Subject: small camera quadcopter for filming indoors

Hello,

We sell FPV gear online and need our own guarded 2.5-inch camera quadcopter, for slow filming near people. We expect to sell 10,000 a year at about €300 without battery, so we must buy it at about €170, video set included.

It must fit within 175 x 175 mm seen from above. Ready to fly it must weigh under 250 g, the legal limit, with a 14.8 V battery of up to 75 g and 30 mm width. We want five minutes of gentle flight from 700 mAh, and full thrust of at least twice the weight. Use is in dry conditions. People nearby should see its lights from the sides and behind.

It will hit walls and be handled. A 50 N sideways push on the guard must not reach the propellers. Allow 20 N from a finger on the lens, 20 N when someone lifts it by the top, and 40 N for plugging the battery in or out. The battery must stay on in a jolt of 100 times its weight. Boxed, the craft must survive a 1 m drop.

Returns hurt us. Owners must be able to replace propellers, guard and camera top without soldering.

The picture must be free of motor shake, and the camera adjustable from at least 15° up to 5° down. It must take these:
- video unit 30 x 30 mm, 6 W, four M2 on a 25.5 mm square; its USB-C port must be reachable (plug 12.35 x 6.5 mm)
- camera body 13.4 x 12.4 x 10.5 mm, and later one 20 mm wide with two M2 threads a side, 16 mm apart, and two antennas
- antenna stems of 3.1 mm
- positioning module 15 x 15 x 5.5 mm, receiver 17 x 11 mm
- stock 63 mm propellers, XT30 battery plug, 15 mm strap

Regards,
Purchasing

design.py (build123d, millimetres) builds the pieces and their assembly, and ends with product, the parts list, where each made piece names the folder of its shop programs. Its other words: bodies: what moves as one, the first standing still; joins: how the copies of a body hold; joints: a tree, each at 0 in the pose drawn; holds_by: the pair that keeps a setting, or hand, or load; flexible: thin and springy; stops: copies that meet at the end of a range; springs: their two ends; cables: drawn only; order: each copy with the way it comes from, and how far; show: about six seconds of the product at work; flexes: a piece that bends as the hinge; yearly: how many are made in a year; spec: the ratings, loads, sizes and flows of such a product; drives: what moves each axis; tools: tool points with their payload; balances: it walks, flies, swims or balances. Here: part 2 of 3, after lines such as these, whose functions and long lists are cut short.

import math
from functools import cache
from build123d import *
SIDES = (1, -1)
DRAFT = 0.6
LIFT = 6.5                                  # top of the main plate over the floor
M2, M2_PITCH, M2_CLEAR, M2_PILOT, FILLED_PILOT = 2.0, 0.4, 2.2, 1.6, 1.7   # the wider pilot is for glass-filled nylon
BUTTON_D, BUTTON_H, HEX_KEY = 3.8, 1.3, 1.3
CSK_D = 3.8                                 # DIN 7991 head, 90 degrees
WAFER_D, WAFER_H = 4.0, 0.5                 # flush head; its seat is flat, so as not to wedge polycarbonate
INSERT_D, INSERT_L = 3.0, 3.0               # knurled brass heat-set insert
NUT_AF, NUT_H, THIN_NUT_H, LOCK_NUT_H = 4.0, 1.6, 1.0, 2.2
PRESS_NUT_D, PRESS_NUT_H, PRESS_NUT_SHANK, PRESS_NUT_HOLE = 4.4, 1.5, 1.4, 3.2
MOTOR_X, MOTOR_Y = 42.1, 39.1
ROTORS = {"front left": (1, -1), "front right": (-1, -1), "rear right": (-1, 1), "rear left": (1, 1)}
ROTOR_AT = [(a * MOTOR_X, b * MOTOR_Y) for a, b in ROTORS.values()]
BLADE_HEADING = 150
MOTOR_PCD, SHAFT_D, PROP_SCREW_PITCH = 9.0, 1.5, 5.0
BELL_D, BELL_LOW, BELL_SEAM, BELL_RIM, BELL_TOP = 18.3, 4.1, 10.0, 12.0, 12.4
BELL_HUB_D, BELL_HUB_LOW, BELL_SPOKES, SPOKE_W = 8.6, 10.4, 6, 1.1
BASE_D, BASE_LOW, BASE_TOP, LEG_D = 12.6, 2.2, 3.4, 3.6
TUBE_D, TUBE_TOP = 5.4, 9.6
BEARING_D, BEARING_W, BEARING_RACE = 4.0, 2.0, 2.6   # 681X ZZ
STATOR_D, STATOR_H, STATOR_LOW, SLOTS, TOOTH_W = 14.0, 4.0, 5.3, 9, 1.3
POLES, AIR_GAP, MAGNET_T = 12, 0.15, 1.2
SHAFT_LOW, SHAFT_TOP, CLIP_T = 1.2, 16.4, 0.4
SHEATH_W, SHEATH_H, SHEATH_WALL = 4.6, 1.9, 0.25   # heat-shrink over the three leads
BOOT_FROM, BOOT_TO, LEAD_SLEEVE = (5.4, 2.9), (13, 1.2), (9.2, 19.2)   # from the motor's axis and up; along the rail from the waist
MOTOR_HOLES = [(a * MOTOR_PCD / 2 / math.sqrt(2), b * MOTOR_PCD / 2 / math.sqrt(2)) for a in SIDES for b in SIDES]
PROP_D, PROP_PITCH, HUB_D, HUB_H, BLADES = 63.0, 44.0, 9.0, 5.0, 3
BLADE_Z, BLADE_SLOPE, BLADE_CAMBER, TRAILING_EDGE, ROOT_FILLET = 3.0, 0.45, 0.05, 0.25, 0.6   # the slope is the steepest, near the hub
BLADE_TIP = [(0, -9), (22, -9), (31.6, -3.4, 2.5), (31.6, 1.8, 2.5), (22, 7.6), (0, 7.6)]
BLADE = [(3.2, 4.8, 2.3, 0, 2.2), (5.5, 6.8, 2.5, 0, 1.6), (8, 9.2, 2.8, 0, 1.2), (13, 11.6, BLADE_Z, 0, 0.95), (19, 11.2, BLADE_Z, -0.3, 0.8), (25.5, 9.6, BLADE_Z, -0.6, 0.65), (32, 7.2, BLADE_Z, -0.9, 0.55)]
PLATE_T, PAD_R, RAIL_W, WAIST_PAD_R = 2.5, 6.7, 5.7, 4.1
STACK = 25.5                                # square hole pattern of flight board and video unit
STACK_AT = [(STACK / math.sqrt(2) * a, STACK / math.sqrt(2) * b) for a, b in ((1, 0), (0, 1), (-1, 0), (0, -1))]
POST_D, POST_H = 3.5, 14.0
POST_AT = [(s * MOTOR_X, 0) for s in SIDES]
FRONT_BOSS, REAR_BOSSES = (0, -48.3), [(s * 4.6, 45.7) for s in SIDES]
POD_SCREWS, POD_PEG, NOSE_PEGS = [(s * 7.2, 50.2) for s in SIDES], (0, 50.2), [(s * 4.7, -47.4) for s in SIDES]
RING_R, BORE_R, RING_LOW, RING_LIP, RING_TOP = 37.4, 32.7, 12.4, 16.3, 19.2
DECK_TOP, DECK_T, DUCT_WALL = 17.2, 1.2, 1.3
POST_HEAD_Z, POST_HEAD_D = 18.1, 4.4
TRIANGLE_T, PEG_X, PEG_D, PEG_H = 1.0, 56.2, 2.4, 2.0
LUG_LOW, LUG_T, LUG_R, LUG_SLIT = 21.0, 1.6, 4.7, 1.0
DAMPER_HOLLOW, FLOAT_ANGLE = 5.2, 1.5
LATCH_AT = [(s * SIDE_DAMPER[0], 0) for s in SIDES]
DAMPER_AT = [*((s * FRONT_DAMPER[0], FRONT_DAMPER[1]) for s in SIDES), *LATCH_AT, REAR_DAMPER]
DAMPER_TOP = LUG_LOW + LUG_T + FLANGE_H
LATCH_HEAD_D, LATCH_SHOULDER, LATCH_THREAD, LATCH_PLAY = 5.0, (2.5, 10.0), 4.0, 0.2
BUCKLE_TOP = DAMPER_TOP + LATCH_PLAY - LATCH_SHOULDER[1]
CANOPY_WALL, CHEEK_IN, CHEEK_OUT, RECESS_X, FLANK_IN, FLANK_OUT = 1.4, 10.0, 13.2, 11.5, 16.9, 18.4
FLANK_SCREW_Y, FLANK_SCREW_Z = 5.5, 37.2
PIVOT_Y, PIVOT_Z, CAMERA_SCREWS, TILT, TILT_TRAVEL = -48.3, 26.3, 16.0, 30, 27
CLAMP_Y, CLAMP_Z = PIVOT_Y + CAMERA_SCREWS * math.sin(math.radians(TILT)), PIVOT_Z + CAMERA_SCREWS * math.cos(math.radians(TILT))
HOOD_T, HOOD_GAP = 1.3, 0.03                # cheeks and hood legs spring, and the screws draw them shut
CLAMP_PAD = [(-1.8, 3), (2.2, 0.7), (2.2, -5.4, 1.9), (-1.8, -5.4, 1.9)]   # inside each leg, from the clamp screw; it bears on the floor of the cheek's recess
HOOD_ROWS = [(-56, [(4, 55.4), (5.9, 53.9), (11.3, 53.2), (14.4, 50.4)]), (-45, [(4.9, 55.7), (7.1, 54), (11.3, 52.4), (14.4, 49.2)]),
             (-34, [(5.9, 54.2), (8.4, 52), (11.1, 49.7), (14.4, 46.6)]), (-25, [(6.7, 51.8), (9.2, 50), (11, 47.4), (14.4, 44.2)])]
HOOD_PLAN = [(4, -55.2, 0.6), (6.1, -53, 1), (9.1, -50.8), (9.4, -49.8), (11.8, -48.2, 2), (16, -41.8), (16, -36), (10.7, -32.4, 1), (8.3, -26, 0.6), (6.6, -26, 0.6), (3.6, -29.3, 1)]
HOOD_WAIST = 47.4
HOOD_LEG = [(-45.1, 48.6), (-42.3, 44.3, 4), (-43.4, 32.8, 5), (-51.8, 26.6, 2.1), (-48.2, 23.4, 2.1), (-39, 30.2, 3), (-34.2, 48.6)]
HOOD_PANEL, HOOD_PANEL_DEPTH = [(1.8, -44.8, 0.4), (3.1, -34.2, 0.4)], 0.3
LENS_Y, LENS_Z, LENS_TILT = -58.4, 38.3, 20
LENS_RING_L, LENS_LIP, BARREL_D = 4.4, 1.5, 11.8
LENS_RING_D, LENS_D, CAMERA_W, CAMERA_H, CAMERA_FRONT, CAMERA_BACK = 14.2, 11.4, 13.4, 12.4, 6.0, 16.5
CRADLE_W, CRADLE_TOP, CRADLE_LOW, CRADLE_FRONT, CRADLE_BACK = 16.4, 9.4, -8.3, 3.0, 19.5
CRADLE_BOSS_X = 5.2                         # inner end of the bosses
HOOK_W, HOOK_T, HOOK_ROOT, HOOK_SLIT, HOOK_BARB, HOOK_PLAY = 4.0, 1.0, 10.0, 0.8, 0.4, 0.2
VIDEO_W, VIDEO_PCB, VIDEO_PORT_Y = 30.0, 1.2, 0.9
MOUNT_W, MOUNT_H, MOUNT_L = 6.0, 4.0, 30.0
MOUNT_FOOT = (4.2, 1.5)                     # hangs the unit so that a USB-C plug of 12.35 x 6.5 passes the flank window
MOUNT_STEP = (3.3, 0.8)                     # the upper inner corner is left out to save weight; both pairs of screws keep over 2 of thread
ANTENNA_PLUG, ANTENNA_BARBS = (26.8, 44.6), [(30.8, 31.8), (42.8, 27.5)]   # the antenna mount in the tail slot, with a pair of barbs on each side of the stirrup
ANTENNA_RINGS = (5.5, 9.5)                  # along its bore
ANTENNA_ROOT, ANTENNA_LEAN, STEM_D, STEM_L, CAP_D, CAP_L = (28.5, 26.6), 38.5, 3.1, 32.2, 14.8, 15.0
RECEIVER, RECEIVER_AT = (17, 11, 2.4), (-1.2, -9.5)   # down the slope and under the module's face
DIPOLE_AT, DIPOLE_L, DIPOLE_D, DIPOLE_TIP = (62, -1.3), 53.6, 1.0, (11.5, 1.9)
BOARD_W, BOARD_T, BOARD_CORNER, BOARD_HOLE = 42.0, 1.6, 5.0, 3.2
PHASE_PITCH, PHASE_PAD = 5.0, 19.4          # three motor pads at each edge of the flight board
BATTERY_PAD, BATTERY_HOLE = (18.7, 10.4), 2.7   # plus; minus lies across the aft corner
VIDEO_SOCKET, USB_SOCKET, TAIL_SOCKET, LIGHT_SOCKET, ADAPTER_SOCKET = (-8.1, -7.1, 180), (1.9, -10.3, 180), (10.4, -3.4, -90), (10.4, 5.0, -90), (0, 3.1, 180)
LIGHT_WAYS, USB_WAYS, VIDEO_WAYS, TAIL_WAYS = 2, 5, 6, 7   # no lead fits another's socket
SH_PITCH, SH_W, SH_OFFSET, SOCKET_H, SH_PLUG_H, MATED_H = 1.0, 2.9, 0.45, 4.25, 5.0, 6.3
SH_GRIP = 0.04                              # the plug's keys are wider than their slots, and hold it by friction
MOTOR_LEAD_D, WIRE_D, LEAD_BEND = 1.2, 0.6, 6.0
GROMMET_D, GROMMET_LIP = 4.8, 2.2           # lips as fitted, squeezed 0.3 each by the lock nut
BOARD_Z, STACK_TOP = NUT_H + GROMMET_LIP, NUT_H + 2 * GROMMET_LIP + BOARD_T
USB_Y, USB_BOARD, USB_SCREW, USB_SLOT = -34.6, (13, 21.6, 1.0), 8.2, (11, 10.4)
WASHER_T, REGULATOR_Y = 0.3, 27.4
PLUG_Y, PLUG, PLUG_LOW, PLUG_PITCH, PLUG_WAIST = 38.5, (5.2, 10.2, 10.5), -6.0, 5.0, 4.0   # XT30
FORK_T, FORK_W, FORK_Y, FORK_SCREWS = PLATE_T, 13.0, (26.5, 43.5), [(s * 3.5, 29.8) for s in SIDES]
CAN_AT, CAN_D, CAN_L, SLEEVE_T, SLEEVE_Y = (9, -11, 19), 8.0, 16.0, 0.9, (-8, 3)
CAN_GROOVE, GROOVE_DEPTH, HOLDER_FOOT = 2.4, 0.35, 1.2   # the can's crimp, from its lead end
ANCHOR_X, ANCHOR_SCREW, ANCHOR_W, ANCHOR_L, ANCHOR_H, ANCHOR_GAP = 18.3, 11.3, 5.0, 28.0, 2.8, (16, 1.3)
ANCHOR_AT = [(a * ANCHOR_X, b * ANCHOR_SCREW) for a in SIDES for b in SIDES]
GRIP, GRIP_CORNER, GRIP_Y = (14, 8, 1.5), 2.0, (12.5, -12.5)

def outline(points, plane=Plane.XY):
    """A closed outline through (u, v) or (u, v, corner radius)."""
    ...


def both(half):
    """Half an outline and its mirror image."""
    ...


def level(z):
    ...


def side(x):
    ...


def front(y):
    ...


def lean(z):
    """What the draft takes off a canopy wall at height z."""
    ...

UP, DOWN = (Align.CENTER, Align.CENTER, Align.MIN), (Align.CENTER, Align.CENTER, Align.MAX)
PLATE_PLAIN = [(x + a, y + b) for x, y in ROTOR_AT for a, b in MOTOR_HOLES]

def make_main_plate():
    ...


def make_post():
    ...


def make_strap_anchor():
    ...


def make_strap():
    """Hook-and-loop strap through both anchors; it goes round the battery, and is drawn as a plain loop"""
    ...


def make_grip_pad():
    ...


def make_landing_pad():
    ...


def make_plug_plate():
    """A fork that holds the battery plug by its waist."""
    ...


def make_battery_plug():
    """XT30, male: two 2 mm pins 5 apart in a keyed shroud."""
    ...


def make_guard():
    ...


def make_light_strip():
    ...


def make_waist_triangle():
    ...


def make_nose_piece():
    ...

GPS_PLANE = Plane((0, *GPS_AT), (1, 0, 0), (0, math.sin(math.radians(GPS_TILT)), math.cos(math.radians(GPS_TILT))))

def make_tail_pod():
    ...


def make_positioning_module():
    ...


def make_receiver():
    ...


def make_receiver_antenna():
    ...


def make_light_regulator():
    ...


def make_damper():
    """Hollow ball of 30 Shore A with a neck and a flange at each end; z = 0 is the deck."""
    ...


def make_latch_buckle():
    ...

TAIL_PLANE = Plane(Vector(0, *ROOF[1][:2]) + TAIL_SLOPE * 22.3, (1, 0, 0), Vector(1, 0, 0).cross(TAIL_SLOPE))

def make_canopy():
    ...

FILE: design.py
def hood_loft(wall):
    """The hood's skin, or with wall the space inside it."""
    sections = []
    for y, crest in HOOD_ROWS:
        leg = lambda z: CHEEK_OUT + HOOD_GAP + HOOD_T - wall - lean(z)
        top = [(x - wall * k, z - wall * j) for (x, z), k, j in zip(crest[:-1], (0.4, 0.4, 0.3), (1, 1.05, 1.05))]
        corner = crest[-1][1] - wall * 0.25
        sections.append(outline(both([*top, (leg(corner), corner), (leg(20 - wall), 20 - wall)]), front(y)))
    with BuildPart() as skin:
        loft(sections)
    return skin.part


def make_hood():
    with BuildPart() as pads:
        extrude(outline([(CLAMP_Y + y, CLAMP_Z + z, *r) for y, z, *r in CLAMP_PAD], side(RECESS_X)), CHEEK_OUT - RECESS_X)
        chamfer(pads.faces().sort_by(Axis.X)[0].edges().sort_by(Axis.Z)[:3], 0.3)
        mirror(about=Plane.YZ)
    with BuildPart() as hood:
        add(hood_loft(0))
        with BuildPart(mode=Mode.SUBTRACT):
            extrude(outline(both(HOOD_PANEL), level(52)), 5)
            add(Pos(0, 0, -HOOD_PANEL_DEPTH) * hood_loft(0), mode=Mode.SUBTRACT)
        add(hood_loft(HOOD_T), mode=Mode.SUBTRACT)
        with BuildPart(mode=Mode.INTERSECT):
            extrude(outline(both(HOOD_PLAN), level(HOOD_WAIST)), 11)
            extrude(outline(HOOD_LEG, side(0)), 16, both=True)
        add(pads.part)
        with Locations(*(Location((0, y, z), (0, 90, 0)) for y, z in ((PIVOT_Y, PIVOT_Z), (CLAMP_Y, CLAMP_Z)))):
            Cylinder(M2_CLEAR / 2, 40, mode=Mode.SUBTRACT)
    return hood.part


# ---------------------------------------------------------------- video system

LENS_PLANE = Plane((0, LENS_Y, LENS_Z), (1, 0, 0), (0, -math.cos(math.radians(LENS_TILT)), math.sin(math.radians(LENS_TILT))))
CRADLE_SCREWS = [LENS_PLANE.to_local_coords(Vector(0, y, z)) for y, z in ((PIVOT_Y, PIVOT_Z), (CLAMP_Y, CLAMP_Z))]


def make_camera():
    """Looks along +z; z = 0 is the front of the lens ring."""
    with BuildPart() as camera:
        with BuildSketch(level(-CAMERA_FRONT)):
            RectangleRounded(CAMERA_W, CAMERA_H, 1.5)
        extrude(amount=CAMERA_FRONT - CAMERA_BACK)
        with Locations((0, 0, -CAMERA_FRONT)):
            Cylinder(BARREL_D / 2, CAMERA_FRONT - 1.6, align=UP)
    return camera.part


def make_lens_ring():
    """A guard ring bonded into the cradle's claws; the lens barrel slides in and out of it."""
    with BuildPart() as ring:
        with BuildSketch(Plane.XZ):
            Polygon((BARREL_D / 2 + 0.1, -LENS_LIP), (BARREL_D / 2 + 0.1, 0.3 - LENS_RING_L), (BARREL_D / 2 + 0.3, -LENS_RING_L), (LENS_RING_D / 2, -LENS_RING_L), (LENS_RING_D / 2 - 0.03, -0.3),
                    (LENS_RING_D / 2 - 0.3, 0), (LENS_D / 2 + 0.15, 0), (LENS_D / 2 + 0.05, -LENS_LIP), align=None)
        revolve(axis=Axis.Z)
    return ring.part


def make_lens():
    with BuildPart() as lens:
        with BuildSketch(Plane.XZ):
            Polygon((0, -1.6), (LENS_D / 2 - 0.05, -1.6), (LENS_D / 2 - 0.05, -1.0), (2.2, -0.7), (2, -1.0), (1.1, -1.0), (0.6, -0.75), (0, -0.7), align=None)
        revolve(axis=Axis.Z)
    return lens.part


def boss_face(z):
    """Where a boss of the cradle meets the cheek."""
    return CHEEK_IN + lean(z) - HOOD_GAP


def cradle_room():
    with BuildPart() as room:
        with BuildSketch(level(-CAMERA_FRONT)):
            RectangleRounded(CAMERA_W - 0.08, CAMERA_H - 0.08, 1.5)
        extrude(amount=CAMERA_FRONT - CRADLE_BACK - 1, taper=-DRAFT)
    return room.part


def hook_way():
    """The room inside the two hooks, open to the front."""
    with BuildPart() as way:
        with BuildSketch(level(-CAMERA_BACK - HOOK_PLAY)):
            Rectangle(CRADLE_W - 2 * HOOK_T, HOOK_W + 0.2)
        extrude(amount=CAMERA_BACK, taper=-DRAFT)
    return way.part


def make_camera_cradle():
    """Brings the small camera to the 20 mm mount; the camera is pushed in from behind, past two hooks."""
    half = CRADLE_W / 2
    catch, tip = -CAMERA_BACK - HOOK_PLAY, CAMERA_W / 2 - HOOK_BARB
    with BuildPart() as cradle:
        extrude(outline(both([(half - 2.2, CRADLE_LOW, 1), (half, CRADLE_LOW + 2.4, 1), (half, CRADLE_TOP - 2.4, 1), (half - 2.2, CRADLE_TOP, 1)]), level(-CRADLE_FRONT)), CRADLE_FRONT - CRADLE_BACK, taper=-DRAFT)
        # four claws round the lens
        extrude(outline([(4.6, 0), (4, -CAMERA_FRONT - 1.5, 1.5), (-4, -CAMERA_FRONT - 1.5, 1.5), (-4.6, 0)], side(0)), 12, both=True, mode=Mode.SUBTRACT)
        extrude(outline(both([(2.4, 0), (1.8, -CRADLE_FRONT - 1.2, 0.5)]), front(0)), 12, both=True, mode=Mode.SUBTRACT)
        # bosses for the inserts
        for screw, z in zip(CRADLE_SCREWS, (PIVOT_Z, CLAMP_Z)):
            for s in SIDES:
                with Locations(Location(screw + (s * boss_face(z), 0, 0), (0, s * 90, 0))):
                    Cone(INSERT_D + 0.06, INSERT_D, boss_face(z) - CRADLE_BOSS_X, align=DOWN)
                    Cylinder(INSERT_D / 2, INSERT_L + 0.5, align=DOWN, mode=Mode.SUBTRACT)
        add(cradle_room(), mode=Mode.SUBTRACT)
        # a hook in each side wall
        with Locations((0, 0, catch)):
            Box(CAMERA_W + 1, HOOK_W, CRADLE_BACK + catch, align=DOWN)
        extrude(outline(both([(tip, catch), (tip, catch - 0.4), (tip + 0.8, -CRADLE_BACK)]), front(0)), HOOK_W / 2, both=True, mode=Mode.SUBTRACT)
        add(hook_way(), mode=Mode.SUBTRACT)
        with Locations(*((0, s * (HOOK_W + HOOK_SLIT) / 2, -HOOK_ROOT) for s in SIDES)):
            Box(CRADLE_W + 2, HOOK_SLIT, CRADLE_BACK, align=DOWN, mode=Mode.SUBTRACT)
        Cone(LENS_RING_D / 2 + 0.05, LENS_RING_D / 2 + 0.2, LENS_RING_L, align=DOWN, mode=Mode.SUBTRACT)
        Cylinder(BARREL_D / 2 + 0.1, CAMERA_FRONT, align=DOWN, mode=Mode.SUBTRACT)
    return cradle.part


MOUNT_X = FLANK_IN - lean(FLANK_SCREW_Z) - MOUNT_W / 2
VIDEO_Z = FLANK_SCREW_Z - MOUNT_H / 2 - MOUNT_FOOT[1]
MOUNT_SECTION = [(x - MOUNT_W / 2, z - MOUNT_H / 2) for x, z in ((0, MOUNT_STEP[1]), (0, -MOUNT_FOOT[1]), (MOUNT_FOOT[0], -MOUNT_FOOT[1]), (MOUNT_FOOT[0], 0), (MOUNT_W, 0), (MOUNT_W, MOUNT_H),
                                                                 (MOUNT_STEP[0], MOUNT_H), MOUNT_STEP)]


def make_video_mount():
    with BuildPart() as mount:
        extrude(outline(MOUNT_SECTION, front(0)), MOUNT_L / 2, both=True)
        with Locations(*((STACK / 2 - MOUNT_X, s * STACK / 2) for s in SIDES)):
            Hole(M2 / 2)
        with Locations(*((0, s * FLANK_SCREW_Y) for s in SIDES)):
            Cylinder(M2 / 2, MOUNT_W, rotation=(0, 90, 0), mode=Mode.SUBTRACT)
    return mount.part


def make_video_unit():
    with BuildPart() as unit:
        with BuildSketch():
            RectangleRounded(VIDEO_W, VIDEO_W, 2.2)
            with GridLocations(STACK, STACK, 2, 2):
                Circle(M2_CLEAR / 2, mode=Mode.SUBTRACT)
        extrude(amount=-VIDEO_PCB)
        Box(19, 24, 1.8, align=UP)
        with Locations((-2.5, 0, -VIDEO_PCB)):
            Box(16, 19, 2, align=DOWN)
        # USB-C and six-pin sockets
        with BuildSketch(side(VIDEO_W / 2)):
            with Locations((VIDEO_PORT_Y, -VIDEO_PCB - 1.5)):
                SlotOverall(8.9, 3.2)
        extrude(amount=-7.3)
        with Locations((0, 12.7, -VIDEO_PCB)):
            Box(8, 4.2, 2.9, align=DOWN)
    return unit.part


def make_video_antenna():
    r = CAP_D / 2
    with BuildPart() as antenna:
        with BuildSketch(Plane.XZ):
            add(outline([(0, 0), (STEM_D / 2, 0), (STEM_D / 2, STEM_L - 3.2), (2.8, STEM_L - 3.2, 0.5), (3.2, STEM_L), (r, STEM_L, 0.6), (r, STEM_L + 4.2), (r - 0.2, STEM_L + 4.4),
                         (r - 0.3, STEM_L + CAP_L, 0.8), (0, STEM_L + CAP_L)]))
        revolve(axis=Axis.Z)
        with Locations((0, 0, STEM_L + CAP_L)), PolarLocations(r - 0.2, 4, 10):
            Box(0.8, 1.6, 8.5, align=DOWN, mode=Mode.SUBTRACT)
    return antenna.part


ANTENNA_PLACE = Location((0, *ANTENNA_ROOT), (-ANTENNA_LEAN, 0, 0))


def make_antenna_mount():
    """Soft plug that snaps into the tail slot."""
    with BuildPart() as mount:
        extrude(outline(both([(4.2, ANTENNA_PLUG[0], 3.9), (3.7, ANTENNA_PLUG[1], 1)]), level(39)), -13.2, taper=DRAFT)
        split(bisect_by=TAIL_PLANE, keep=Keep.BOTTOM)
        extrude(outline([(25, 28), (33.5, 28), (35.5, 31.5, 1.5), (38.5, 30.5, 1.5), (41, 25), (25, 25)], side(0)), 5, both=True, mode=Mode.SUBTRACT)
        extrude(outline(both([(5.4, -8.6, 4.9), (5, 13, 1.5)]), TAIL_PLANE), 0.7)
        with Locations(*(Location((s * 3.4, *barb), (0, s * 90, 0)) for barb in ANTENNA_BARBS for s in SIDES)):
            Cone(1.4, 0.9, 1.2, align=UP)
        # bore with two rings that grip the stem
        bore = STEM_D / 2 - 0.1
        rings = [p for s in ANTENNA_RINGS for p in ((bore, s - 0.7), (bore - 0.15, s - 0.2), (bore - 0.15, s + 0.2), (bore, s + 0.7))]
        upright = Plane(ANTENNA_PLACE * Plane.XZ.location)
        revolve(outline([(0, 0), (bore, 0), *rings, (bore, 20), (0, 20)], upright), Axis(upright.origin, upright.y_dir), mode=Mode.SUBTRACT)
    return mount.part


# ---------------------------------------------------------------- motor and propeller

def make_motor_base():
    with BuildPart() as base:
        with Locations((0, 0, BASE_LOW)):
            Cylinder(BASE_D / 2, BASE_TOP - BASE_LOW, align=UP)
            Cylinder(TUBE_D / 2, TUBE_TOP - BASE_LOW, align=UP)
            Cylinder(TUBE_D / 2 + 0.4, STATOR_LOW - BASE_LOW, align=UP)
        with Locations(*MOTOR_HOLES):
            Cylinder(LEG_D / 2, BASE_TOP, align=UP)
            Cylinder(M2 / 2, BASE_TOP, align=UP, mode=Mode.SUBTRACT)
        with PolarLocations(BASE_D / 2 + 0.5, 4):
            Cylinder(2, BASE_TOP, align=UP, mode=Mode.SUBTRACT)
        Hole(BEARING_D / 2 - 0.3)
        with Locations((0, 0, BASE_LOW), (0, 0, TUBE_TOP - BEARING_W)):
            Cylinder(BEARING_D / 2, BEARING_W, align=UP, mode=Mode.SUBTRACT)
    return base.part


def sheath(plane, length):
    with BuildPart() as tube:
        with BuildSketch(plane):
            RectangleRounded(SHEATH_W, SHEATH_H, 0.8)
            RectangleRounded(SHEATH_W - 2 * SHEATH_WALL, SHEATH_H - 2 * SHEATH_WALL, 0.8 - SHEATH_WALL, mode=Mode.SUBTRACT)
        extrude(amount=length)
    return tube.part


def make_motor_boot():
    """Where the leads leave the motor, toward -y."""
    start, end = (Vector(0, -out, z) for out, z in (BOOT_FROM, BOOT_TO))
    with BuildPart() as boot:
        add(sheath(Plane(start, (1, 0, 0), end - start), (end - start).length))
        add(make_motor_base(), mode=Mode.SUBTRACT)
    return boot.part


def make_lead_sleeve():
    return sheath(Plane.XZ, LEAD_SLEEVE[1] - LEAD_SLEEVE[0])


def make_motor_stator():
    with BuildPart() as stator:
        with BuildSketch(level(STATOR_LOW)):
            Circle(STATOR_D / 2)
            Circle(STATOR_D / 2 - 0.6, mode=Mode.SUBTRACT)
            with PolarLocations(STATOR_D / 2, SLOTS, 180 / SLOTS):
                Rectangle(2, 1.1, mode=Mode.SUBTRACT)
            with PolarLocations(STATOR_D / 2 - 2.2, SLOTS):
                Rectangle(3.8, TOOTH_W)
            Circle(TUBE_D / 2 + 0.8)
            Circle(TUBE_D / 2, mode=Mode.SUBTRACT)
        extrude(amount=STATOR_H)
    return stator.part


def make_motor_winding():
    """Nine coils and the ring of wire that links them."""
    with BuildPart() as winding:
        for k in range(SLOTS):
            way = Vector(1, 0, 0).rotate(Axis.Z, 360 * k / SLOTS)
            with BuildSketch(Plane(way * 3.7 + Vector(0, 0, STATOR_LOW + STATOR_H / 2), Vector(0, 0, 1).cross(way), way)):
                RectangleRounded(TOOTH_W + 1.2, STATOR_H + 1.8, 0.8)
                Rectangle(TOOTH_W, STATOR_H, mode=Mode.SUBTRACT)
            extrude(amount=2.4)
        with BuildSketch(level(STATOR_LOW - 1.1)):
            Circle(4.6)
            Circle(3.9, mode=Mode.SUBTRACT)
        extrude(amount=0.6)
    return winding.part


def make_bearing_outer():
    with BuildPart() as ring:
        Cylinder(BEARING_D / 2, BEARING_W, align=UP)
        Hole(BEARING_RACE / 2 + 0.03)
    return ring.part

def make_bearing_inner():
    with BuildPart() as ring:
        Cylinder(BEARING_RACE / 2, BEARING_W, align=UP)
        Hole(SHAFT_D / 2)
    return ring.part


def make_motor_magnet_ring():
    """Steel yoke lined with twelve magnets."""
    inner = STATOR_D / 2 + AIR_GAP
    with BuildPart() as ring:
        with BuildSketch(level(STATOR_LOW - 0.3)):
            Circle(inner + MAGNET_T)
            Circle(inner, mode=Mode.SUBTRACT)
            with PolarLocations(inner, POLES):
                Rectangle(3 * MAGNET_T, 0.7, mode=Mode.SUBTRACT)
        extrude(amount=STATOR_H + 0.6)
        with BuildSketch(level(BELL_LOW)):
            Circle(BELL_D / 2)
            Circle(inner + MAGNET_T, mode=Mode.SUBTRACT)
        extrude(amount=BELL_SEAM - BELL_LOW)
        chamfer(ring.edges().filter_by(GeomType.CIRCLE).group_by(SortBy.RADIUS)[-1], 0.15)
    return ring.part


def make_motor_bell():
    r = BELL_D / 2
    with BuildPart() as bell:
        with BuildSketch(Plane.XZ):
            Polygon((r - 1.1, BELL_SEAM), (r, BELL_SEAM), (r, BELL_RIM - 0.4), (r - 0.4, BELL_RIM), (r - 1.1, BELL_RIM), align=None)
            Polygon((SHAFT_D / 2, TUBE_TOP), (BEARING_RACE / 2 - 0.1, TUBE_TOP), (BEARING_RACE / 2 - 0.1, BELL_HUB_LOW), (BELL_HUB_D / 2, BELL_HUB_LOW), (BELL_HUB_D / 2, BELL_TOP), (SHAFT_D / 2, BELL_TOP), align=None)
        revolve(axis=Axis.Z)
        with Locations((0, 0, BELL_HUB_LOW + 0.3)), PolarLocations((r + BELL_HUB_D / 2) / 2 - 0.4, BELL_SPOKES):
            Box(r - BELL_HUB_D / 2, SPOKE_W, 1.1, align=UP)
        with Locations(*((0, s * PROP_SCREW_PITCH / 2, BELL_TOP) for s in SIDES)):
            Hole(M2 / 2)
    return bell.part


def make_motor_shaft():
    """With the clip under the lower bearing."""
    with BuildPart() as shaft:
        with Locations((0, 0, SHAFT_LOW)):
            Cylinder(SHAFT_D / 2, SHAFT_TOP - SHAFT_LOW, align=UP)
        chamfer(shaft.edges().filter_by(GeomType.CIRCLE), 0.2)
        with Locations((0, 0, BASE_LOW)):
            Cylinder(BEARING_RACE / 2 - 0.1, CLIP_T, align=DOWN)
    return shaft.part


def blade_slope(radius):
    return min(PROP_PITCH / (2 * math.pi * radius), BLADE_SLOPE)


def camber(row, hand, t, over=0.0):
    """A point of a blade's mean line, t from -1 at the trailing to 1 at the leading edge."""
    radius, width, height, sweep, _ = row
    return Vector(radius, hand * (sweep + t * width / 2), height + width * (t * blade_slope(radius) / 2 + BLADE_CAMBER * (1 - t * t)) + over)


def aerofoil(row, hand):
    """A blade's section: a round nose, thickest at a third of the chord, and a thin trailing edge."""
    radius, *_, thickness = row
    points = []
    for k in range(-8, 9):
        aft = 1 - math.cos(k * math.pi / 16)
        half = (2.6 * (thickness - TRAILING_EDGE * 0.6) * (1 - aft) + TRAILING_EDGE) * math.sqrt(aft) / 2
        points.append(camber(row, hand, 1 - 2 * aft, math.copysign(half, k) * math.hypot(1, blade_slope(radius))))
    skin = Edge.make_spline(points, parameters=list(range(len(points))))
    return Face(Wire([skin, Edge.make_line(skin @ 1, skin @ 0)]))


def blade(hand):
    sections = [aerofoil(row, hand) for row in BLADE]
    with BuildPart() as one:
        loft(sections)
        with BuildSketch(level(-3)):
            add(outline([(x, hand * y, *r) for x, y, *r in BLADE_TIP]))
            Circle(PROP_D / 2, mode=Mode.INTERSECT)
        extrude(amount=12, mode=Mode.INTERSECT)
    return one.part


def propeller(hand):
    """hand 1 turns anticlockwise seen from above."""
    one = blade(hand)
    with BuildPart() as prop:
        with BuildSketch(Plane.XZ):
            with BuildLine():
                Polyline((HUB_D / 2 - 0.05, HUB_H), (0, HUB_H), (0, 0), (HUB_D / 2 - 0.05, 0))
                ThreePointArc((HUB_D / 2 - 0.05, 0), (HUB_D / 2, HUB_H / 2), (HUB_D / 2 - 0.05, HUB_H))
            make_face()
        revolve(axis=Axis.Z, revolution_arc=360)
        with PolarLocations(0, BLADES):
            add(one)
        fillet([e for e in prop.edges(Select.NEW) if e.length > 2], ROOT_FILLET)
        Hole(SHAFT_D / 2 + 0.025)
        with Locations(*((0, s * PROP_SCREW_PITCH / 2) for s in SIDES)):
            Hole(M2 / 2 + 0.05)
    return prop.part


def make_propeller_ccw():
    return propeller(1)


def make_propeller_cw():
    return propeller(-1)


# ---------------------------------------------------------------- boards

def make_flight_board():
    with BuildPart() as board:
        with BuildSketch():
            RectangleRounded(BOARD_W, BOARD_W, BOARD_CORNER)
            with GridLocations(STACK, STACK, 2, 2):
                Circle(BOARD_HOLE / 2, mode=Mode.SUBTRACT)
            with Locations(BATTERY_PAD, BATTERY_PAD[::-1]):
                Circle(BATTERY_HOLE / 2, mode=Mode.SUBTRACT)
        extrude(amount=BOARD_T)
    return board.part


def make_usb_board():
    with BuildPart() as board:
        with BuildSketch():
            RectangleRounded(USB_BOARD[0], USB_BOARD[1], 2)
            with Locations((0, USB_SCREW), (0, -USB_SCREW)):
                Circle(M2_CLEAR / 2, mode=Mode.SUBTRACT)
        extrude(amount=USB_BOARD[2])
    return board.part


def plug_nose(ways, grip=0.0):
    """The part of a JST SH plug that enters the socket; its two keys lie off the middle, so that it goes in one way only."""
    with BuildPart() as nose:
        with BuildSketch(level(MATED_H - SH_PLUG_H)):
            with Locations((0, SH_OFFSET)):
                Rectangle(ways * SH_PITCH + 0.4, 1.9)
            with Locations((0, SH_OFFSET + 0.5)):
                Rectangle((ways + 1) * SH_PITCH + grip, 0.6)
        extrude(amount=SH_PLUG_H)
    return nose.part


def make_socket(ways):
    with BuildPart() as socket:
        with Locations((0, SH_OFFSET)):
            Box((ways + 2) * SH_PITCH, SH_W, SOCKET_H, align=UP)
        add(plug_nose(ways), mode=Mode.SUBTRACT)
    return socket.part


def make_plug(ways):
    with BuildPart() as plug:
        add(plug_nose(ways, SH_GRIP))
        with Locations((0, SH_OFFSET, SOCKET_H)):
            Box((ways + 1) * SH_PITCH, SH_W - 0.1, MATED_H - SOCKET_H, align=UP)
    return plug.part


def make_grommet():
    with BuildPart() as grommet:
        Cylinder(BOARD_HOLE / 2, STACK_TOP - NUT_H, align=UP)
        with Locations((0, 0, 0), (0, 0, GROMMET_LIP + BOARD_T)):
            Cylinder(GROMMET_D / 2, GROMMET_LIP, align=UP)
        Hole(M2 / 2 + 0.02)
    return grommet.part


def make_capacitor():
    with BuildPart() as can:
        Cylinder(CAN_D / 2, CAN_L, align=UP)
        fillet(can.edges().filter_by(GeomType.CIRCLE), 0.6)
        Cylinder(CAN_D / 2 - 1.1, 0.15, align=UP, mode=Mode.SUBTRACT)
        with Locations((0, 0, CAN_L - CAN_GROOVE)):
            Torus(CAN_D / 2 - GROOVE_DEPTH + 0.9, 0.9, mode=Mode.SUBTRACT)
    return can.part


def make_capacitor_holder():
    """A soft sleeve on a leg, which stands on the left screw of the flight board; the lip at its end snaps into the can's crimp."""
    x, _, z = CAN_AT
    screw = STACK_AT[0][0]
    with BuildPart() as holder:
        with BuildSketch(front(SLEEVE_Y[1])):
            with Locations((x, z)):
                Circle(CAN_D / 2 + SLEEVE_T)
        extrude(amount=SLEEVE_Y[1] - SLEEVE_Y[0])
        extrude(outline([(screw + 2.6, STACK_TOP), (screw + 2.6, STACK_TOP + HOLDER_FOOT), (screw - 2.6, STACK_TOP + HOLDER_FOOT), (screw - 2.6, z - 4, 2), (x + 3.8, z),
                         (x + 2.4, z - 1), (screw - 3.9, z - 4.4, 1), (screw - 3.9, STACK_TOP, 0.8)], front(SLEEVE_Y[1])), 2 * SLEEVE_Y[1])
        bore, lip = CAN_D / 2 - 0.15, CAN_AT[1] + CAN_L - CAN_GROOVE
        way = [(0, SLEEVE_Y[0]), (bore + 0.3, SLEEVE_Y[0]), (bore, SLEEVE_Y[0] + 0.6), (bore, lip - 0.8), (CAN_D / 2 - GROOVE_DEPTH, lip - 0.1), (CAN_D / 2 - GROOVE_DEPTH, SLEEVE_Y[1]), (0, SLEEVE_Y[1])]
        revolve(outline([(x + r, y) for r, y in way], level(z)), Axis((x, 0, z), (0, 1, 0)), mode=Mode.SUBTRACT)
        with Locations((screw, 0, STACK_TOP)):
            Cylinder(M2_CLEAR / 2, HOLDER_FOOT, align=UP, mode=Mode.SUBTRACT)
    return holder.part


# ---------------------------------------------------------------- fasteners

def button_screw(length, head=BUTTON_D):
    with BuildPart() as screw:
        with BuildSketch(Plane.XZ):
            with BuildLine():
                Polyline((1, BUTTON_H), (0, BUTTON_H), (0, -length), (M2 / 2 - 0.2, -length), (M2 / 2, 0.2 - length), (M2 / 2, 0), (head / 2, 0), (head / 2, 0.25))
                RadiusArc((head / 2, 0.25), (1, BUTTON_H), -head * 0.65)
            make_face()
        revolve(axis=Axis.Z)
        with BuildSketch(level(BUTTON_H)):
            RegularPolygon(HEX_KEY / 2, 6, major_radius=False)
        extrude(amount=-0.9, mode=Mode.SUBTRACT)
    return screw.part


def make_latch_screw():
    d, length = LATCH_SHOULDER
    with BuildPart() as screw:
        add(button_screw(length + LATCH_THREAD, LATCH_HEAD_D))
        Cylinder(d / 2, length, align=DOWN)
    return screw.part


def sunk_screw(length):
    with BuildPart() as screw:
        with BuildSketch(Plane.XZ):
            Polygon((0, 0), (0, -length), (M2 / 2 - 0.2, -length), (M2 / 2, 0.2 - length), (M2 / 2, (M2 - CSK_D) / 2), (CSK_D / 2, 0), align=None)
        revolve(axis=Axis.Z)
        with BuildSketch():
            RegularPolygon(HEX_KEY / 2, 6, major_radius=False)
        extrude(amount=-0.8, mode=Mode.SUBTRACT)
    return screw.part


def make_flank_screw(length=4):
    with BuildPart() as screw:
        Cylinder(M2 / 2, length, align=DOWN)
        chamfer(screw.edges().sort_by(Axis.Z)[0], 0.2)
        Cylinder(WAFER_D / 2, WAFER_H, align=UP)
        chamfer(screw.edges().sort_by(Axis.Z)[-1], 0.15)
        with BuildSketch(level(WAFER_H)):
            RegularPolygon(HEX_KEY / 2, 6, major_radius=False)
        extrude(amount=-0.9, mode=Mode.SUBTRACT)
    return screw.part


def make_insert():
    with BuildPart() as insert:
        Cylinder(INSERT_D / 2, INSERT_L, align=DOWN)
        Hole(M2 / 2)
    return insert.part


def make_nut(height=NUT_H, locking=False):
    with BuildPart() as nut:
        with BuildSketch():
            RegularPolygon(NUT_AF / 2, 6, major_radius=False)
        extrude(amount=height)
        if locking:
            with Locations((0, 0, NUT_H)):
                Cone(1.9, 1.6, LOCK_NUT_H - NUT_H, align=UP)
        Hole(M2 / 2)
    return nut.part


def make_press_nut():
    """Its serrated shank, which cuts into the hole, is drawn smooth"""
    with BuildPart() as nut:
        Cylinder(PRESS_NUT_D / 2, PRESS_NUT_H, align=UP)
        Cylinder(PRESS_NUT_HOLE / 2 + 0.02, PRESS_NUT_SHANK, align=DOWN)
        Hole(M2 / 2)
    return nut.part


def make_washer():
    with BuildPart() as washer:
        Cylinder(2.5, WASHER_T, align=UP)
        Hole(M2_CLEAR / 2)
    return washer.part


def at(x=0.0, y=0.0, z=0.0, turn=(0, 0, 0)):
    """A place on the craft."""
    return Location((x, y, z + LIFT), turn)


FLIP = (180, 0, 0)
ROTOR_PLACES = [at(x, y, 0, (0, 0, BLADE_HEADING)) for x, y in ROTOR_AT]
HOOD_SCREWS = [(s, y, z) for y, z in ((PIVOT_Y, PIVOT_Z), (CLAMP_Y, CLAMP_Z)) for s in SIDES]
USB_SCREWS = [(0, USB_Y + s * USB_SCREW) for s in SIDES]
BOARD_PLACE, USB_PLACE = at(0, 0, BOARD_Z, (0, 0, 45)), at(0, USB_Y, WASHER_T)
VIDEO_PLACE, USB_LEAD_PLACE, TAIL_PLACE, LIGHT_PLACE = (BOARD_PLACE * Location((u, v, BOARD_T), angle) for u, v, angle in (VIDEO_SOCKET, USB_SOCKET, TAIL_SOCKET, LIGHT_SOCKET))
ADAPTER_PLACE = USB_PLACE * Location((*ADAPTER_SOCKET[:2], USB_BOARD[2]), ADAPTER_SOCKET[2])
USB_LEAD_ENDS = [USB_LEAD_PLACE, ADAPTER_PLACE]

if __name__ == "__main__":
    base, stator, winding, magnet_ring, bell, shaft = make_motor_base(), make_motor_stator(), make_motor_winding(), make_motor_magnet_ring(), make_motor_bell(), make_motor_shaft()
    outer_ring, inner_ring, cw, ccw = make_bearing_outer(), make_bearing_inner(), make_propeller_cw(), make_propeller_ccw()
    post, anchor, grip_pad, landing_pad, triangle, damper, buckle = make_post(), make_strap_anchor(), make_grip_pad(), make_landing_pad(), make_waist_triangle(), make_damper(), make_latch_buckle()
    mount, grommet, nut, thin_nut, lock_nut, press_nut, washer = make_video_mount(), make_grommet(), make_nut(), make_nut(THIN_NUT_H), make_nut(locking=True), make_press_nut(), make_washer()
    button = {length: button_screw(length) for length in (4.5, 7, 8)}
    sunk = {length: sunk_screw(length) for length in (5, 6, 7, 8, 14)}
    socket, plug = make_socket(USB_WAYS), make_plug(USB_WAYS)
    latch_screw, flank_screw, insert, boot, sleeve = make_latch_screw(), make_flank_screw(), make_insert(), make_motor_boot(), make_lead_sleeve()
    assembly = Compound(children=[
        at() * make_main_plate(),  # Main plate-1
        at() * make_guard(),  # Guard-1
        at() * make_canopy(),  # Canopy-1
        at() * make_hood(),  # Hood-1
        at() * make_nose_piece(),  # Nose piece-1
        at() * make_tail_pod(),  # Tail pod-1
        at() * make_light_strip(),  # Light strip-1
        at(0, REGULATOR_Y, DECK_TOP - DECK_T) * make_light_regulator(),  # Light regulator-1
        *[at(s * PEG_X, 0, RING_TOP - TRIANGLE_T, (0, 0, 90 - 90 * s)) * triangle for s in SIDES],  # Waist triangle
        *[at(x, y) * post for x, y in POST_AT],  # Post
        *[at(x, y, DECK_TOP) * damper for x, y in DAMPER_AT],  # Damper
        *[at(x, y, BUCKLE_TOP) * buckle for x, y in LATCH_AT],  # Latch buckle
        *[at(x, y, BUCKLE_TOP) * insert for x, y in LATCH_AT],  # Buckle insert
        *[at(x, y, DAMPER_TOP + LATCH_PLAY) * latch_screw for x, y in LATCH_AT],  # Latch screw
        *[at(x, y) * base for x, y in ROTOR_AT],  # Motor base
        *[at(x, y, 0, (0, 0, 180 * (y < 0))) * boot for x, y in ROTOR_AT],  # Motor boot
        *[at(x, math.copysign(LEAD_SLEEVE[1], y), SHEATH_H / 2, (0, 0, 180 * (y < 0))) * sleeve for x, y in ROTOR_AT],  # Lead sleeve
        *[at(x, y) * stator for x, y in ROTOR_AT],  # Motor stator
        *[at(x, y) * winding for x, y in ROTOR_AT],  # Motor winding
        *[at(x, y, z) * outer_ring for x, y in ROTOR_AT for z in (BASE_LOW, TUBE_TOP - BEARING_W)],  # Bearing outer ring
        *[at(x, y, z) * inner_ring for x, y in ROTOR_AT for z in (BASE_LOW, TUBE_TOP - BEARING_W)],  # Bearing inner ring
        *[place * magnet_ring for place in ROTOR_PLACES],  # Motor magnet ring
        *[place * bell for place in ROTOR_PLACES],  # Motor bell
        *[place * shaft for place in ROTOR_PLACES],  # Motor shaft
        *[place * Pos(0, 0, BELL_TOP) * cw for place in ROTOR_PLACES[0::2]],  # Propeller CW
        *[place * Pos(0, 0, BELL_TOP) * ccw for place in ROTOR_PLACES[1::2]],  # Propeller CCW
        *[place * Pos(0, s * PROP_SCREW_PITCH / 2, BELL_TOP + HUB_H) * button[7] for place in ROTOR_PLACES for s in SIDES],  # Propeller screw
        *[at(x, y, -PLATE_T, FLIP) * button[4.5] for x, y in PLATE_PLAIN],  # Motor screw
        *[at(x, y, -PLATE_T) * landing_pad for x, y in ROTOR_AT],  # Landing pad
        *[at(x, y, POST_HEAD_Z) * button[8] for x, y in POST_AT],  # Post screw
        *[at(x, y, -PLATE_T, FLIP) * sunk[6] for x, y in POST_AT],  # Post foot screw
        *[at(x, y, -PLATE_T, FLIP) * sunk[7] for x, y in REAR_BOSSES],  # Guard screw
        at(*FRONT_BOSS, -PLATE_T, FLIP) * sunk[8],  # Nose screw-1
        *[at(x, y, -PLATE_T, FLIP) * sunk[7] for x, y in POD_SCREWS],  # Pod screw
        at() * GPS_PLANE.location * make_positioning_module(),  # Positioning module-1
        at() * GPS_PLANE.location * Pos(0, *RECEIVER_AT) * make_receiver(),  # Receiver-1
        at(0, *DIPOLE_AT) * make_receiver_antenna(),  # Receiver antenna-1
        at() * LENS_PLANE.location * make_camera_cradle(),  # Camera cradle-1
        at() * LENS_PLANE.location * make_camera(),  # Camera-1
        at() * LENS_PLANE.location * make_lens(),  # Lens-1
        at() * LENS_PLANE.location * make_lens_ring(),  # Lens ring-1
        *[at(s * (CHEEK_OUT + HOOD_GAP + HOOD_T - lean(z)), y, z, (0, s * 90, 0)) * button[7] for s, y, z in HOOD_SCREWS],  # Hood screw
        *[at(s * boss_face(z), y, z, (0, s * 90, 0)) * insert for s, y, z in HOOD_SCREWS],  # Insert
        *[at(s * MOUNT_X, 0, FLANK_SCREW_Z, (0, 0, 90 - 90 * s)) * mount for s in SIDES],  # Video mount
        *[at(s * (FLANK_OUT - lean(FLANK_SCREW_Z) - WAFER_H), t * FLANK_SCREW_Y, FLANK_SCREW_Z, (0, s * 90, 0)) * flank_screw for s in SIDES for t in SIDES],  # Flank screw
        at(0, 0, VIDEO_Z) * make_video_unit(),  # Video unit-1
        *[at(s * STACK / 2, t * STACK / 2, VIDEO_Z - VIDEO_PCB, FLIP) * button[4.5] for s in SIDES for t in SIDES],  # Video screw
        at() * make_antenna_mount(),  # Antenna mount-1
        at() * ANTENNA_PLACE * make_video_antenna(),  # Video antenna-1
        BOARD_PLACE * make_flight_board(),  # Flight board-1
        *[place * socket for place in USB_LEAD_ENDS],  # Five-way socket
        *[place * plug for place in USB_LEAD_ENDS],  # Five-way plug
        VIDEO_PLACE * make_socket(VIDEO_WAYS),  # Six-way socket-1
        VIDEO_PLACE * make_plug(VIDEO_WAYS),  # Six-way plug-1
        TAIL_PLACE * make_socket(TAIL_WAYS),  # Seven-way socket-1
        TAIL_PLACE * make_plug(TAIL_WAYS),  # Seven-way plug-1
        LIGHT_PLACE * make_socket(LIGHT_WAYS),  # Two-way socket-1
        LIGHT_PLACE * make_plug(LIGHT_WAYS),  # Two-way plug-1
        *[at(x, y, NUT_H) * grommet for x, y in STACK_AT],  # Grommet
        *[at(x, y, -PLATE_T, FLIP) * sunk[14] for x, y in STACK_AT],  # Stack screw
        *[at(x, y, z) * nut for points, z in ((STACK_AT, 0), (FORK_SCREWS, FORK_T)) for x, y in points],  # Nut
        *[at(x, y, WASHER_T + USB_BOARD[2]) * thin_nut for x, y in USB_SCREWS],  # Thin nut
        *[at(x, y, STACK_TOP + HOLDER_FOOT * (k == 0)) * lock_nut for k, (x, y) in enumerate(STACK_AT)],  # Lock nut
        at(*CAN_AT, (-90, 0, 0)) * make_capacitor(),  # Capacitor-1
        at() * make_capacitor_holder(),  # Capacitor holder-1
        USB_PLACE * make_usb_board(),  # USB board-1
        *[at(x, y) * washer for x, y in USB_SCREWS],  # Washer
        at(0, PLUG_Y) * make_battery_plug(),  # Battery plug-1
        at() * make_plug_plate(),  # Plug plate-1
        *[at(x, y, -PLATE_T, FLIP) * sunk[7] for x, y in FORK_SCREWS],  # Plug screw
        *[at(x, y, -PLATE_T, FLIP) * sunk[5] for x, y in USB_SCREWS],  # Fitting screw
        *[at(s * ANCHOR_X, 0, -PLATE_T) * anchor for s in SIDES],  # Strap anchor
        *[at(x, y) * press_nut for x, y in ANCHOR_AT],  # Press nut
        *[at(x, y, -PLATE_T - ANCHOR_H, FLIP) * button[7] for x, y in ANCHOR_AT],  # Anchor screw
        at(0, 0, -PLATE_T) * make_strap(),  # Strap-1
        *[at(0, y, -PLATE_T - GRIP[2]) * grip_pad for y in GRIP_Y],  # Grip pad
    ])


# ---------------------------------------------------------------- product

def copies(name, *numbers):
    return [f"{name}-{n}" for n in numbers]


def every(name, count):
    return copies(name, *range(1, count + 1))


def point(x, y, z):
    return [x, y, z + LIFT]


def screw(kind, length, forming=False, start=0.0):
    """What doesn't form its own thread has a nylon patch against the motors' shaking."""
    return {"bought": f"{kind} M2x{length}" + ("" if forming else ", with locking patch"), "material": "steel", "finish": "steel",
            "threads": [{"male": True, "d": M2, "pitch": -2 * M2_PITCH if forming else M2_PITCH, "from": [0, 0, -start], "to": [0, 0, -length]}]}


def tapped(x, y, low, high):
    return {"male": False, "d": M2, "pitch": M2_PITCH, "from": [x, y, low], "to": [x, y, high]}


def motor_part(material, finish, grams, **more):
    return {"bought": "brushless outrunner motor 1404, 4600 rpm/V, 14.8 V, 13.4 A peak", "material": material, "finish": finish, "grams": grams, **more}


def connector(part):
    return {"bought": f"JST SH connector {part}, with its tinned contacts", "material": "PA6", "finish": "#e4ddc8 plastic"}


def made(name, material, finish, **more):
    return {name: {"folder": name.lower().replace(" ", "_"), "material": material, "finish": finish, **more}}


BLACK, WHITE, ORANGE, LEAD = "#1d1d1f plastic", "#e6e5e0 plastic", "#e8661e plastic", "black rubber"
SUPPLY, SIGNAL = ["red rubber", LEAD], ["grey rubber"] * 2
TAIL_WAY = [(9.3, 8.5, 13.4), (9, 14, 12.2), (6.6, 22.5, 10.6), (2.4, 32, 10.6), (0, 41, 10.6), (0, 46, 10.8)]
ANODISED = "#1c1c1e anodised"
BUTTON, SUNK, CSK_H = "button head socket screw", "countersunk socket screw DIN 7991", (CSK_D - M2) / 2
CAMERA_UNIT = "digital FPV camera, 1/2 inch sensor, 4K"
PROPELLER = "three-blade FPV propeller 63 mm for ducts, T-mount (1.5 bore, two M2 5 apart)"
PROPELLERS = ["Propeller CW-1", "Propeller CCW-1", "Propeller CW-2", "Propeller CCW-2"]
BOARD_SOCKETS = [f"{ways}-way socket-1" for ways in ("Two", "Five", "Six", "Seven")]
FIXED_PARTS = [[*(f"Motor {part}-{k}" for part in ("base", "boot", "stator", "winding")), *copies("Bearing outer ring", 2 * k - 1, 2 * k)] for k in range(1, 5)]
TURNING_PARTS = [[*(f"Motor {part}-{k}" for part in ("bell", "magnet ring", "shaft")), *copies("Bearing inner ring", 2 * k - 1, 2 * k)] for k in range(1, 5)]
ABOVE, BELOW, AHEAD, LEFT, RIGHT = [0, 0, 1], [0, 0, -1], [0, -1, 0], [1, 0, 0], [-1, 0, 0]


def put(names, way=None, travel=30, **more):
    return {"put": [names] if isinstance(names, str) else names, **({"from": list(way), "travel": travel} if way else {}), **more}


def cable(d, finish, *way, on="frame", last_on=None):
    """A lead through points, each with the direction that its neighbours give it."""
    spots = [Vector(*p) for p in way]
    heading = lambda k: list((spots[min(k + 1, len(spots) - 1)] - spots[max(k - 1, 0)]).normalized())
    return {"d": d, "finish": finish, "through": [[last_on if last_on and k == len(spots) - 1 else on, point(*p), heading(k)] for k, p in enumerate(spots)]}


def loom(colours, *way, last_on=None):
    """Thin wires side by side, through points and from or to the contacts of a plug."""
    def spots(k):
        off = k - (len(colours) - 1) / 2
        for stop in way:
            if isinstance(stop, Location):
                pitch = math.copysign(SH_PITCH, Plane(stop).x_dir.X)
                rise = [tuple((Pos(0, 0, -LIFT) * stop * Pos(off * pitch, SH_OFFSET, MATED_H + up)).position) for up in (0, 0.6)]
                yield from rise if stop is way[0] else rise[::-1]
            else:
                yield stop[0] + off * (WIRE_D + 0.05), *stop[1:]
    return [cable(WIRE_D, colour, *spots(k), last_on=last_on) for k, colour in enumerate(colours) if colour]


def on_board(u, v, over):
    """A place over the flight board, which lies with its corners fore and aft."""
    return (u - v) / math.sqrt(2), (u + v) / math.sqrt(2), BOARD_Z + BOARD_T + over


def in_pod(x, along, over):
    return tuple(GPS_PLANE.from_local_coords((x, along, over)))


def motor_lead(a, b, k):
    """Lead k of three: out of the boot, through the sleeve on the side rail, round the end of the duct wall, and up beside the flight board to its pad."""
    shift, low = k * (MOTOR_LEAD_D + 0.05), SHEATH_H / 2
    boot = [(MOTOR_X - shift, MOTOR_Y - out, z) for out, z in (BOOT_FROM, [(p + q) / 2 for p, q in zip(BOOT_FROM, BOOT_TO)], BOOT_TO)]
    bend = [(MOTOR_X - LEAD_BEND + (LEAD_BEND - shift) * math.cos(turn), LEAD_SLEEVE[0] - 0.6 - (LEAD_BEND - shift) * math.sin(turn), low) for turn in (0, math.pi / 4, math.pi / 2)]
    way = [*boot, *((MOTOR_X - shift, y, low) for y in (22, 14)), *bend, (31, 3.3 + shift, 1.9 + 0.2 * k), on_board(23 + 0.7 * shift, -13.6, 0.1 + 0.4 * k)]
    way += [on_board(20.8 + 0.8 * shift, k * PHASE_PITCH - 4.4, 1.5 + 0.2 * k), on_board(PHASE_PAD, k * PHASE_PITCH, 0.6)]
    return cable(MOTOR_LEAD_D, LEAD, *((a * x, b * y, z) for x, y, z in way))


product = {
    "name": "Guarded 2.5-inch FPV camera quadcopter",
    "yearly": 10000,
    "pieces": {
        **made("Main plate", "phenolic laminate", "#222224 plastic"),
        **made("Plug plate", "phenolic laminate", "#222224 plastic"),
        **made("Guard", "PA6-GF30", BLACK),
        **made("Canopy", "PC", WHITE),
        **made("Hood", "PC", WHITE),
        **made("Nose piece", "PC-ABS", ORANGE),
        **made("Waist triangle", "PC-ABS", ORANGE),
        **made("Tail pod", "TPU", "#2a2a2c plastic"),
        **made("Camera cradle", "PA6-GF30", BLACK),
        **made("Lens ring", "PC-ABS", "#38383b plastic"),
        **made("Antenna mount", "TPU", BLACK),
        **made("Capacitor holder", "TPU", BLACK),
        **made("Latch buckle", "PA6", BLACK),
        **made("Damper", "silicone", "black rubber"),
        **made("Grip pad", "rubber EPDM", "black rubber"),
        **made("Post", "aluminium 6061-T6", ANODISED, threads=[tapped(0, 0, 0, POST_H)]),
        **made("Strap anchor", "aluminium 6061-T6", ANODISED),
        **made("Video mount", "aluminium 6063-T6", ANODISED),
        **made("Flight board", "FR4", "black plastic"),
        **made("USB board", "FR4", "black plastic"),
        "Motor base": motor_part("aluminium", "black paint", 0.8, threads=[tapped(x, y, 0, BASE_TOP) for x, y in MOTOR_HOLES]),
        "Motor boot": motor_part("plastic", BLACK, 0.03),
        "Motor stator": motor_part("steel", "dark grey paint", 2.2),
        "Motor winding": motor_part("copper", "copper", 1.8),
        "Bearing outer ring": motor_part("steel", "steel", 0.1),
        "Bearing inner ring": motor_part("steel", "steel", 0.05),
        "Motor magnet ring": motor_part("steel", "black paint", 3.7),
        "Motor bell": motor_part("aluminium", "black paint", 0.7, threads=[tapped(0, s * PROP_SCREW_PITCH / 2, BELL_HUB_LOW, BELL_TOP) for s in SIDES]),
        "Motor shaft": motor_part("steel", "steel", 0.25),
        # Propellers are a propeller maker's catalogue size, sold in pairs as spares
        "Propeller CW": {"bought": f"{PROPELLER}, clockwise", "material": "PC", "finish": "clear"},
        "Propeller CCW": {"bought": f"{PROPELLER}, anticlockwise", "material": "PC", "finish": "clear"},
        "Camera": {"bought": CAMERA_UNIT, "material": "plastic", "finish": "#2b2b2e plastic", "grams": 3.4},
        "Lens": {"bought": CAMERA_UNIT, "material": "glass", "finish": "#0c0d10 plastic", "grams": 0.2},
        "Video unit": {"bought": "digital video transmitter module 30 x 30, 9 V 6 W", "material": "FR4", "finish": "#303034 paint", "grams": 5.1},
        "Video antenna": {"bought": "5.8 GHz video antenna with coaxial lead", "material": "plastic", "finish": BLACK, "grams": 3.5},
        "Positioning module": {"bought": "satellite positioning module 15 x 15 with patch antenna, 5 V 0.15 W", "material": "ceramic", "finish": "#3a3432 paint", "grams": 3.7},
        "Receiver": {"bought": "2.4 GHz control receiver 17 x 11, 5 V 0.5 W", "material": "FR4", "finish": BLACK, "grams": 0.7},
        "Receiver antenna": {"bought": "2.4 GHz T antenna with coaxial lead", "material": "plastic", "finish": BLACK, "grams": 0.8},
        "Light strip": {"bought": "flexible chip-on-board LED strip, 560 long, 5 V 2 W", "material": "polyimide", "finish": "#d9dadc plastic", "grams": 2.5, "flexible": True},
        "Light regulator": {"bought": "step-down regulator module for the LED strip, 5 V 1 A", "material": "FR4", "finish": BLACK, "grams": 0.5},
        "Capacitor": {"bought": "low-ESR electrolytic capacitor 470 uF 25 V, 8 x 16", "material": "aluminium", "finish": "black paint", "grams": 1.4},
        "Battery plug": {"bought": "XT30 battery plug, male, 30 A, for a 14.8 V pack", "material": "PA6", "finish": "#d9a514 plastic", "grams": 1.0},
        "Strap": {"bought": "hook-and-loop battery strap 15 x 150", "material": "fabric", "finish": "black fabric", "grams": 2.0},
        "Grommet": {"bought": "soft-mount grommet M2 for a 3.2 hole", "material": "silicone", "finish": "black rubber", "grams": 0.1},
        "Lead sleeve": {"bought": "heat-shrink sleeve 4.8, 10 long", "material": "plastic", "finish": BLACK, "grams": 0.04},
        "Insert": {"bought": "INSERT M2x3"},

        "Buckle insert": {"bought": "INSERT M2x3"},
        "Landing pad": {"bought": "FOOT 5x1.5"},
        "Five-way socket": connector("socket BM05B-SRSS-TB"),
        "Five-way plug": connector("plug SHR-05V-S"),
        "Six-way socket": connector("socket BM06B-SRSS-TB"),
        "Six-way plug": connector("plug SHR-06V-S"),
        "Seven-way socket": connector("socket BM07B-SRSS-TB"),
        "Seven-way plug": connector("plug SHR-07V-S"),
        "Two-way socket": connector("socket BM02B-SRSS-TB"),
        "Two-way plug": connector("plug SHR-02V-S"),
        "Washer": {"bought": "NYLON M2"},
        "Nut": {"bought": "ISO4032 M2"},
        "Thin nut": {"bought": "ISO4035 M2"},
        "Lock nut": {"bought": "ISO10511 M2"},
        "Press nut": {"bought": "broaching press nut M2", "material": "steel", "finish": "steel", "threads": [tapped(0, 0, -PRESS_NUT_SHANK, PRESS_NUT_H)]},
        "Propeller screw": screw(BUTTON, 7),
        "Motor screw": screw(BUTTON, 4.5),
        "Video screw": screw(BUTTON, 4.5),
        "Post screw": screw(BUTTON, 8),
        "Anchor screw": screw(BUTTON, 7),
        "Hood screw": screw(BUTTON, 7),
        "Latch screw": screw("wide button head shoulder screw, shoulder 2.5 x 10,", 14, start=LATCH_SHOULDER[1]),
        "Post foot screw": screw(SUNK, 6, start=CSK_H),
        "Fitting screw": screw(SUNK, 5, start=CSK_H),
        "Plug screw": screw(SUNK, 7, start=CSK_H),
        "Flank screw": screw("ultra-low head socket screw", 4),
        "Stack screw": screw(SUNK, 14, start=CSK_H),
        "Guard screw": screw("thread-forming countersunk screw", 7, forming=True, start=CSK_H),
        "Nose screw": screw("thread-forming countersunk screw", 8, forming=True, start=CSK_H),
        "Pod screw": screw("thread-forming countersunk screw", 7, forming=True, start=CSK_H),
    },
    "bodies": {
        "frame": ["Main plate-1"],
        **{f"{name} rotor": [*TURNING_PARTS[k], PROPELLERS[k], *copies("Propeller screw", 2 * k + 1, 2 * k + 2)] for k, name in enumerate(ROTORS)},
        "canopy": ["Canopy-1", "Video unit-1", *every("Video mount", 2), *every("Video screw", 4), *every("Flank screw", 4), "Antenna mount-1", "Video antenna-1"],
        "camera": ["Camera cradle-1", "Camera-1", "Lens-1", "Lens ring-1", "Hood-1", *every("Hood screw", 4), *every("Insert", 4)],
    },
    "joins": [
        *([name, "Main plate-1", "press"] for name in every("Press nut", 4)),
        *([name, "Main plate-1", "glue"] for name in (*every("Grip pad", 2), *every("Landing pad", 4), *every("Lead sleeve", 4))),
        *([name, "Camera cradle-1", "press"] for name in every("Insert", 4)),
        *([f"Buckle insert-{k}", f"Latch buckle-{k}", "press"] for k in (1, 2)),
        *([name, "Guard-1", "press"] for name in every("Latch buckle", 2)),
        *([name, "Flight board-1", "solder"] for name in BOARD_SOCKETS), ["Five-way socket-2", "USB board-1", "solder"],
        *([name.replace("socket", "plug"), name, "press"] for name in (*BOARD_SOCKETS, "Five-way socket-2")),
        *([name, "Guard-1", "glue"] for name in every("Waist triangle", 2)),
        *([name, "Guard-1", "snap"] for name in every("Damper", 5)), ["Damper-3", "Canopy-1", "snap"],
        *([name, "Flight board-1", "snap"] for name in every("Grommet", 4)),
        ["Light strip-1", "Guard-1", "glue"], ["Light regulator-1", "Guard-1", "glue"],
        ["Positioning module-1", "Tail pod-1", "snap"], ["Receiver-1", "Tail pod-1", "glue"], ["Receiver antenna-1", "Tail pod-1", "snap"],
        ["Camera-1", "Camera cradle-1", "snap"], ["Lens ring-1", "Camera cradle-1", "glue"], ["Capacitor-1", "Capacitor holder-1", "snap"],
        ["Antenna mount-1", "Canopy-1", "snap"], ["Video antenna-1", "Antenna mount-1", "press"],
    ],
    "joints": [
        *({"name": name, "type": "hinge", "on": "frame", "moves": f"{name} rotor", "at": point(x, y, TUBE_TOP), "axis": ABOVE} for name, (x, y) in zip(ROTORS, ROTOR_AT)),
        # The canopy floats on its five dampers, by about 1.5 at the nose; only its rocking about the waist pair is listed
        {"name": "canopy float", "type": "hinge", "on": "frame", "moves": "canopy", "at": point(0, 0, LUG_LOW), "axis": LEFT, "range": [-FLOAT_ANGLE, FLOAT_ANGLE], "flexes": "Damper-3"},
        # From 20 degrees up, where the hood lies just over the cheeks, to 7 degrees down; the two upper screws clamp it, at 0.04 N m
        {"name": "camera tilt", "type": "hinge", "on": "canopy", "moves": "camera", "at": point(0, PIVOT_Y, PIVOT_Z), "axis": LEFT, "range": [0, TILT_TRAVEL], "holds_by": ["Hood-1", "Canopy-1"]},
    ],
    "stops": [{"joint": "camera tilt", "at": end, "between": ["Hood screw-3", "Canopy-1"]} for end in (0, TILT_TRAVEL)],
    "springs": [{"copy": f"Damper-{k}", "from": ["frame", point(x, y, DECK_TOP)], "to": ["canopy", point(x, y, LUG_LOW)]} for k, (x, y) in enumerate(DAMPER_AT, 1) if k != 3],
    # 2.1 mN m/A; 13.4 A peak, 7 A for good. Hovering at 250 g takes 0.6 N and about 4 mN m a rotor; at 42,000 rpm each lifts over 2.5 N and takes 18 mN m
    "drives": [{"joint": name, "by": [f"Motor stator-{k}", f"Motor magnet ring-{k}"], "rated": 0.015, "peak": 0.028, "speed": 42000 * 6, "brake": False} for k, name in enumerate(ROTORS, 1)],
    # The payload is the battery, sold separately; it lies on the grip pads between the anchors
    "tools": [{"on": "Strap-1", "at": point(0, 0, -LIFT), "payload_kg": 0.075}],
    "balances": True,
